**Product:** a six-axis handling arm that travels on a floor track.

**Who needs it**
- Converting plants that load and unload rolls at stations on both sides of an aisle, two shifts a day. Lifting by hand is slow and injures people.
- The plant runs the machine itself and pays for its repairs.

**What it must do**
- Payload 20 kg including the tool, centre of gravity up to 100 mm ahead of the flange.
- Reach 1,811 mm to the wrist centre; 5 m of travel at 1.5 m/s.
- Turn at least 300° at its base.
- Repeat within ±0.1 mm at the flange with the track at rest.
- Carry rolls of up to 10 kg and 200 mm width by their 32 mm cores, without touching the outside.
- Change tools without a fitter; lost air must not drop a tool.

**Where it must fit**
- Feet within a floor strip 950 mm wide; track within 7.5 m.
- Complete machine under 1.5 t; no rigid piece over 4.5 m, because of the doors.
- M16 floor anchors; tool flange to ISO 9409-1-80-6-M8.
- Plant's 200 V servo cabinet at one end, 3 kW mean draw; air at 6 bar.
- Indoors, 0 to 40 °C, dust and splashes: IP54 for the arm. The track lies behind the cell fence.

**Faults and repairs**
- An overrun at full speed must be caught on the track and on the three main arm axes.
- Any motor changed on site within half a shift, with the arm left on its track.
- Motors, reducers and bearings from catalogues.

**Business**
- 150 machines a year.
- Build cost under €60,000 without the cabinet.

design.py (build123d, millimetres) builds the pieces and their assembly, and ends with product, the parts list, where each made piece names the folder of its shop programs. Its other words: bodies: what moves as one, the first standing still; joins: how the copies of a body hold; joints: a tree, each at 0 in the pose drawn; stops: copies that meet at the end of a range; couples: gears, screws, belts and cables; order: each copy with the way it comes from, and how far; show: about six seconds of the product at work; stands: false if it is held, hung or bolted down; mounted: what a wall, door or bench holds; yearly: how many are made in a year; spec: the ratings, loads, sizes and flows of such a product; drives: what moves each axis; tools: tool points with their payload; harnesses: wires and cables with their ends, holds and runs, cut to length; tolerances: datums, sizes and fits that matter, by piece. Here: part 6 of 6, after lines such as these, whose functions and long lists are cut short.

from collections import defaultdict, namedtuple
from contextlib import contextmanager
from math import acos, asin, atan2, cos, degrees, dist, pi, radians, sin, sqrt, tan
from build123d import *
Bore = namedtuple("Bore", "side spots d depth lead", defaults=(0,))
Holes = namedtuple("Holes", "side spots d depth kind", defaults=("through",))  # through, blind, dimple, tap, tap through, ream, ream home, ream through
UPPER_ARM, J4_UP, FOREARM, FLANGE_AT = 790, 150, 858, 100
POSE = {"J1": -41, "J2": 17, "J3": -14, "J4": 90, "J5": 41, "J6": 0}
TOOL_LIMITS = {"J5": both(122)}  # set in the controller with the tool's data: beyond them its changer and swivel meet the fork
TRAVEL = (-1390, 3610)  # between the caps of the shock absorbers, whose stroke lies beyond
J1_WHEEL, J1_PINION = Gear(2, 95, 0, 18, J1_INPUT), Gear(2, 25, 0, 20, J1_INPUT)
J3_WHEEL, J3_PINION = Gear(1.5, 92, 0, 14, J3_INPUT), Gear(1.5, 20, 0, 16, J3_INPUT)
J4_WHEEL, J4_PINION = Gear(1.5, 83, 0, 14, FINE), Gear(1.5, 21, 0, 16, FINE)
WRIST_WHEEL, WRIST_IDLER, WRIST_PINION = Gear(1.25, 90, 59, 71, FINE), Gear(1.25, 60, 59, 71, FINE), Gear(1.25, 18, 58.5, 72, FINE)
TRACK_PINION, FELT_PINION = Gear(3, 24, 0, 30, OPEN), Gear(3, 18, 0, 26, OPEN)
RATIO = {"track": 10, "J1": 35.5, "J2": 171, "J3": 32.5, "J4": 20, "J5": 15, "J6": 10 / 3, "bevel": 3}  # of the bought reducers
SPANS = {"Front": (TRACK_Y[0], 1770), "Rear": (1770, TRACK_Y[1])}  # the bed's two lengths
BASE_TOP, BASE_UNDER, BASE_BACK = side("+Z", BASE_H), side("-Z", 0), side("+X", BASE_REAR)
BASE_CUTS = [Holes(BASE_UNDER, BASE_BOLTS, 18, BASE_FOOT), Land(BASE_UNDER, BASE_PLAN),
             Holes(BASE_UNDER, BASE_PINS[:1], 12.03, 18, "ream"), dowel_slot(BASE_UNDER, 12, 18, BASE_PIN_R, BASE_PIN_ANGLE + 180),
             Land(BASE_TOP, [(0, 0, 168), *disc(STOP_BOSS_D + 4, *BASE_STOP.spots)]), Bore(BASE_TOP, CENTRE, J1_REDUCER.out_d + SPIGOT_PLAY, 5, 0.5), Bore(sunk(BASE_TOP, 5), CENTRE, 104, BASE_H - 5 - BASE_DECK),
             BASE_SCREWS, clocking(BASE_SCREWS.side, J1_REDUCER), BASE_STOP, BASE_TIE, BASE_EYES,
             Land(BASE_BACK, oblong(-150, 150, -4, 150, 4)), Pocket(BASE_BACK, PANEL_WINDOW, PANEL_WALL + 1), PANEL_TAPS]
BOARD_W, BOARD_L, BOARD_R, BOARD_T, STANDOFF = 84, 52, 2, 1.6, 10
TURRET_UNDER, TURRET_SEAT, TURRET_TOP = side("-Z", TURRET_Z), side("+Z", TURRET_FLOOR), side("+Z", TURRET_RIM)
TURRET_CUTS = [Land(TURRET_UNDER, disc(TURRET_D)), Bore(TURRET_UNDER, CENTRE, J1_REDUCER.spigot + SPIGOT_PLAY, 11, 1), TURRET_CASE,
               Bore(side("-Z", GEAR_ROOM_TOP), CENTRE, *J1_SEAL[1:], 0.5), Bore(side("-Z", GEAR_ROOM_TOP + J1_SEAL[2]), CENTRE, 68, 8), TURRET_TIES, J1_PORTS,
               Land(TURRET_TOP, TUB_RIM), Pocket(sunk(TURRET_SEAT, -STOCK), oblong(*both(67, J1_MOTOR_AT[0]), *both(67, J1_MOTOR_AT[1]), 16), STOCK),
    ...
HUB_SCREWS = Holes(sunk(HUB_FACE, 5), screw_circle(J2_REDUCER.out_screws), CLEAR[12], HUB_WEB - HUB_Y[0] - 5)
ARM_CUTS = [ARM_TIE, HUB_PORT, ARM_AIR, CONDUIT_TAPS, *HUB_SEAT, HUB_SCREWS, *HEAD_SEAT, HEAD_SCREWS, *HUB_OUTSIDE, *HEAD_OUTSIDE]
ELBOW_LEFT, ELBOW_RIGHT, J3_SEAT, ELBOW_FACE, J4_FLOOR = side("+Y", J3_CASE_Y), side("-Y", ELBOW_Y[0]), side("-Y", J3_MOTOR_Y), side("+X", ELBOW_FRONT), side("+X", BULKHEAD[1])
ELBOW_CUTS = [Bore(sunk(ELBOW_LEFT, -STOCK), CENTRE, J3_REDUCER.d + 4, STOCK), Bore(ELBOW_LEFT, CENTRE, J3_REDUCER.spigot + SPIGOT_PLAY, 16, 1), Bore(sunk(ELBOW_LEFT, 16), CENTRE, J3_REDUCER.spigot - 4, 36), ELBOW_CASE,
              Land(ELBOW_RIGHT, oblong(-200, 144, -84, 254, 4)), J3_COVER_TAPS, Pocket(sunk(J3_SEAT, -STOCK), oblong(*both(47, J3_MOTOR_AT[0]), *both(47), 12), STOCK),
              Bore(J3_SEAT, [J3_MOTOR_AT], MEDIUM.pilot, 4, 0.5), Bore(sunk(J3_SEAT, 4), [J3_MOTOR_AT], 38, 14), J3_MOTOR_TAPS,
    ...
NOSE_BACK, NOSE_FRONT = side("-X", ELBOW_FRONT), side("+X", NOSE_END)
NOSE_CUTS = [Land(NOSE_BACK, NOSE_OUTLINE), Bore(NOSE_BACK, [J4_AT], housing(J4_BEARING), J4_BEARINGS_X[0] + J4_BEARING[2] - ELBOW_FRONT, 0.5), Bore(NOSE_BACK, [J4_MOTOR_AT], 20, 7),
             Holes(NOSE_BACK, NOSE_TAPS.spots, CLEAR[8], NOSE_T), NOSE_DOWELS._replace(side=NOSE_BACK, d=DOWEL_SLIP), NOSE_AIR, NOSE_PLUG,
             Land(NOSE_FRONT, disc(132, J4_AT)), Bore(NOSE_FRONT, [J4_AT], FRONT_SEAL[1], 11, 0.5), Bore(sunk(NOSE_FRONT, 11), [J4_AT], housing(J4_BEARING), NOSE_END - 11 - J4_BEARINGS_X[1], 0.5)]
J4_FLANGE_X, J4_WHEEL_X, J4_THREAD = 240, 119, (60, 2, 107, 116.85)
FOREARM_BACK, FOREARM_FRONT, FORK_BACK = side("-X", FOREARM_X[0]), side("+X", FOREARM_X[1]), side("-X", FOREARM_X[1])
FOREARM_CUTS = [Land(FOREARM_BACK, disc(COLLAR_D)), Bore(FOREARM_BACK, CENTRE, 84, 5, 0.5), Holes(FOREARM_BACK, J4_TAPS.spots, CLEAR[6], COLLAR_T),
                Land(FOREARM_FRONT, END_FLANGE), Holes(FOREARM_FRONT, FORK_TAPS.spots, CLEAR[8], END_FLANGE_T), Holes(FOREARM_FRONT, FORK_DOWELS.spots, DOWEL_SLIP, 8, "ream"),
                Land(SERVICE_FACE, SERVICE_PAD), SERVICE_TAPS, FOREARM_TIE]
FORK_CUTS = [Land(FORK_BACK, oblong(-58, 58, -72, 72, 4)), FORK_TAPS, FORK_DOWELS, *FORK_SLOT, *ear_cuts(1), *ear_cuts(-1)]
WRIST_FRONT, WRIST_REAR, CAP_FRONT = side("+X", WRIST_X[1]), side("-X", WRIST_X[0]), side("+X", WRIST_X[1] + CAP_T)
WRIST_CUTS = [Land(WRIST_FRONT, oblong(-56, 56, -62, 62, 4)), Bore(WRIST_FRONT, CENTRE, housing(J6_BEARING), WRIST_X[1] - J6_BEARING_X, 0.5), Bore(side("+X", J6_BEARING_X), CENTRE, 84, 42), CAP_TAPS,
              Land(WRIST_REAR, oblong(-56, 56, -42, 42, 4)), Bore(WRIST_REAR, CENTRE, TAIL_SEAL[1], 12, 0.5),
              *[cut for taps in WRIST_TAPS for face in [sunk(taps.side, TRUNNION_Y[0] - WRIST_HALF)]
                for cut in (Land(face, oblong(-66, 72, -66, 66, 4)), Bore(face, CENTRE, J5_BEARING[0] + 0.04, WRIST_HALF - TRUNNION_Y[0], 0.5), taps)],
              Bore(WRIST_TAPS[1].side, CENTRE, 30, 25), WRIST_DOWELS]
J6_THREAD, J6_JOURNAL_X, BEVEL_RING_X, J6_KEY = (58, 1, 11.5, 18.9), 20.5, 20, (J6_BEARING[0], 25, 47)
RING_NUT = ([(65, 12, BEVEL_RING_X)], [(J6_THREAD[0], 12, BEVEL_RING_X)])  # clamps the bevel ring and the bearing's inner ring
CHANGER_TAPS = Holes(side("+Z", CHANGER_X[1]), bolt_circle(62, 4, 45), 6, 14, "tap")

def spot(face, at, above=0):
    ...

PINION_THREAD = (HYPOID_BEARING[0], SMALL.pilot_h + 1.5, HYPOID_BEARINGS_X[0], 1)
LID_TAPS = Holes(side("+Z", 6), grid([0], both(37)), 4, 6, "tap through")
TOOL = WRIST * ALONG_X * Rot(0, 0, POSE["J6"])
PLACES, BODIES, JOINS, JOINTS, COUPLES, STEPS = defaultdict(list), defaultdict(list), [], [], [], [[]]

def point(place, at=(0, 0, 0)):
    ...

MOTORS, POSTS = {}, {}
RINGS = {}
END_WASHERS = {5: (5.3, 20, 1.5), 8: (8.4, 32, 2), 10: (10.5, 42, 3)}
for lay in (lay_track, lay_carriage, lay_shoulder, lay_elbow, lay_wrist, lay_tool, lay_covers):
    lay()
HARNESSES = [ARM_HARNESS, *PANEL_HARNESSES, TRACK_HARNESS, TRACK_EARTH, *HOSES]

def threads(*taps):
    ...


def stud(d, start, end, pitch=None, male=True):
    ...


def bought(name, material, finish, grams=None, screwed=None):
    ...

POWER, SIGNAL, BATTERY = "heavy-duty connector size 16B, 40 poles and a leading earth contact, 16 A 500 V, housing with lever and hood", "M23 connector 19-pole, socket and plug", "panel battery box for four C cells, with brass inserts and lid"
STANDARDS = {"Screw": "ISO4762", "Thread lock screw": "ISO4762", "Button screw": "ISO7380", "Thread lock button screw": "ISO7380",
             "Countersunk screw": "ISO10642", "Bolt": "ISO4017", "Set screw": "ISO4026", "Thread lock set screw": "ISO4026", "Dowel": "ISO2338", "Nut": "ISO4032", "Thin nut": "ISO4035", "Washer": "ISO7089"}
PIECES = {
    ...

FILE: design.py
    "Lock washer M6": bought("serrated lock washer DIN 6798 A 6.4", "steel", "zinc steel"),
    "Anchor": bought("bonded floor anchor M16 with nut and washer", "steel", "zinc steel"),
    "Eyebolt": bought("eyebolt DIN 580 M12", "steel", "zinc steel", 180, stud(12, 0, -20)),
    "Locknut": bought("self-locking bearing nut KM12, M60 x 2", "steel", "steel", 170, stud(J4_THREAD[0], 0, 11, J4_THREAD[1], False)),
    "Pinion nut": bought("self-locking bearing nut KM3, M17 x 1", "steel", "steel", 12, stud(PINION_THREAD[0], 0, 5, PINION_THREAD[3], False)),
    **{f"Key {size}": bought(f"parallel key {size}, square ends", "steel", "steel") for size in ("18x7x16", "6x4x22", "5x5x8")},
    **{name: bought("ground ring {} x {} x {:g}".format(*size), "steel", "steel") for name, size in RINGS.items()},
    **{f"End washer M{d}": bought("shaft end washer {} x {} x {}".format(*size), "steel", "blackened steel") for d, size in END_WASHERS.items()},
    "Tie post": bought("cable tie post 45 mm, M6 stud coated with sealant", "steel", "zinc steel", 30, stud(6, 0, -8)),
    "Tie mount": bought("cable tie mount 10 mm, M6 stud coated with sealant", "steel", "zinc steel", 7, stud(6, 0, -6)),
    "Hose strap": bought("hook-and-loop strap 20 x 450", "fabric", "black fabric"), "Duct strap": bought("hook-and-loop strap 20 x 400", "fabric", "#2b3360 fabric"),
    "Arm strap": bought("hook-and-loop strap 8 x 600", "fabric", "black fabric"),
    "Earth screw": {"bought": "ISO4762 M6x16"},
    "Air swivel": bought("rotary air union ring 104 mm, one port, with seals and torque pin", "aluminium", "aluminium"),
    "Standoff": bought("hexagon standoff M3 x 10, male and female", "brass", "brass", 2, stud(3, 0, -4.5) + stud(3, STANDOFF, STANDOFF - 7, male=False)),
    "Air fitting": bought("push-in bulkhead fitting for 6 mm hose, M10 coated with sealant", "brass", "nickel", 18, stud(10, 0, -20)),
    "Power socket": bought(POWER, "aluminium", "aluminium", 160), "Power plug": bought(POWER, "aluminium", "aluminium", 220),
    "Signal socket": bought(SIGNAL, "brass", "nickel", 50, stud(23, 22, 10, 1)), "Signal plug": bought(SIGNAL, "brass", "nickel", 90, stud(23, 10, 22, 1, False)),

    "Battery box": bought(BATTERY, "ABS", "black plastic", 80, threads(LID_TAPS)), "Battery lid": bought(BATTERY, "ABS", "black plastic", 22),
    "Cell": bought("alkaline cell LR14 1.5 V, encoder backup", "steel", "#c08a30 paint", 66),
    "Tool changer": bought("tool changer 122 mm, locked by springs and released by air, master and tool plate together", "aluminium", "aluminium", 1100, threads(CHANGER_TAPS)),
    **{name: {"bought": f"{STANDARDS[kind]} {size}"} for name in PLACES for kind, _, size in [name.rpartition(" ")] if kind in STANDARDS},
}
PIECES["J4 shaft"]["threads"] = stud(J4_THREAD[0], *J4_THREAD[2:], J4_THREAD[1])
PIECES["Tool flange"]["threads"] = stud(J6_THREAD[0], *J6_THREAD[2:], J6_THREAD[1])
PIECES["Ring nut"]["threads"] = stud(*RING_NUT[1][0], J6_THREAD[1], False)


def drive(joint, torque, ratio, efficiency, speed, overload=2.5, **more):
    """Motors bear three times their rated torque for a moment; the controller limits each to what its gearing bears."""
    rated = round(torque * ratio * efficiency)
    return {"joint": joint, "by": [MOTORS[joint][1][0], MOTORS[joint][1][-1]], "rated": rated, "peak": round(overload * rated), "speed": speed, "brake": True, **more}


def fits(cuts, datum):
    """Seats and dowel holes are held close in size and place."""
    seats = [cut for cut in cuts if isinstance(cut, Bore) and cut.lead or isinstance(cut, Holes) and "ream" in cut.kind]
    zone = lambda cut: 0.045 if cut.d <= (100 if isinstance(cut, Bore) else 8) else 0.12
    return {"general": "ISO 2768-mK", "datums": [list(datum)],
            "features": [{"at": list(spot(cut.side, at, -cut.depth / 2)), "d": cut.d, "size": "H7" if cut.d <= 100 else "H8", "position": zone(cut)} for cut in seats for at in cut.spots]}


WRIST_TRAIN = WRIST_WHEEL.teeth / WRIST_PINION.teeth
product = {
    "name": "Six-axis industrial robot arm on a linear floor track",
    "yearly": 150,
    "pieces": PIECES,
    "bodies": dict(BODIES),
    "joins": JOINS,
    "joints": JOINTS,
    # The stops of J1, J2 and J3 stand just outside the ranges that the controller allows.
    "stops": [{"joint": "track", "at": end, "between": ["Carriage-1", f"Shock absorber rod-{k}"]} for k, end in enumerate(TRAVEL, 1)],
    "couples": COUPLES,
    "drives": [drive("track", 8, RATIO["track"] * 2000 / (TRACK_PINION.module * TRACK_PINION.teeth), 0.9, 1500, 2.2),
               drive("J1", 8, RATIO["J1"] * J1_WHEEL.teeth / J1_PINION.teeth, 0.82, 195), drive("J2", 9.55, RATIO["J2"], 0.85, 175),
               drive("J3", 3.8, RATIO["J3"] * J3_WHEEL.teeth / J3_PINION.teeth, 0.82, 180), drive("J4", 0.95, RATIO["J4"] * J4_WHEEL.teeth / J4_PINION.teeth, 0.9, 360),
               drive("J5", 0.95, RATIO["J5"] * WRIST_TRAIN, 0.8, 360, 2), drive("J6", 0.95, RATIO["J6"] * WRIST_TRAIN * RATIO["bevel"], 0.85, 550, 1.5, **{"with": "J5"})],
    "tools": [{"on": "Tool flange-1", "at": point(TOOL, (0, 0, FLANGE_AT)), "payload_kg": 20,
               "ranges": {joint: [limit - POSE[joint] for limit in limits] for joint, limits in TOOL_LIMITS.items()}}],
    "harnesses": HARNESSES,
    "tolerances": {"Base": fits(BASE_CUTS, spot(BASE_UNDER, (190, 205))), "Turret": fits(TURRET_CUTS, spot(TURRET_UNDER, (0, 170))), "Upper arm": fits(ARM_CUTS, spot(HUB_SCREWS.side, (95, 0))),
                   "Elbow": fits(ELBOW_CUTS, spot(ELBOW_LEFT, (103, 0))), "J4 housing": fits(NOSE_CUTS, spot(NOSE_BACK, (60, J4_UP))), "Forearm": fits(FOREARM_CUTS, spot(FOREARM_BACK, (0, 48))),
                   "Fork": fits(FORK_CUTS, spot(FORK_BACK, (44, 0))), "Wrist housing": fits(WRIST_CUTS, spot(WRIST_FRONT, (0, 52))),
                   # Dowels that carry load are reamed through both pieces once these are set.
                   "together": [["J5 gear", "Trunnion"], ["Trunnion", "Wrist housing"], *(["End stop", f"{length} right beam"] for length in SPANS), *(["Rack", f"{length} left beam"] for length in SPANS),
                                *(["Splice bar", f"{length} {hand} beam"] for length in SPANS for hand in ("left", "right"))]},
    "order": STEPS[0],
    "show": [{"move": {"J2": -25, "J3": 25, "J4": -90, "J5": -79}, "seconds": 1},
             {"move": {"track": -900, "J1": 131, "J2": -15, "J3": 20, "J5": -84}, "seconds": 2.4},
             {"move": {"J2": 25, "J3": 5, "J5": 16, "J6": 180}, "seconds": 1.1},
             {"move": {"J2": -20, "J3": 15, "J5": -60, "J6": -280}, "seconds": 1.3},
             {"move": {"track": 0, "J1": 0, "J2": 0, "J3": 0, "J4": 0, "J5": 0, "J6": 0}, "seconds": 1.8}],
    "stands": False,
    "mounted": [f"{piece}-{k + 1}" for piece in ("Foot", "Anchor", "Stand foot") for k in range(len(PLACES[piece]))],
    # IP54 holds for the arm alone: rack and pinion run in the open, behind the fence of the cell
    "spec": {"grams": 1400000, "volts": 200, "watts": 3000, "ip": 54},
}
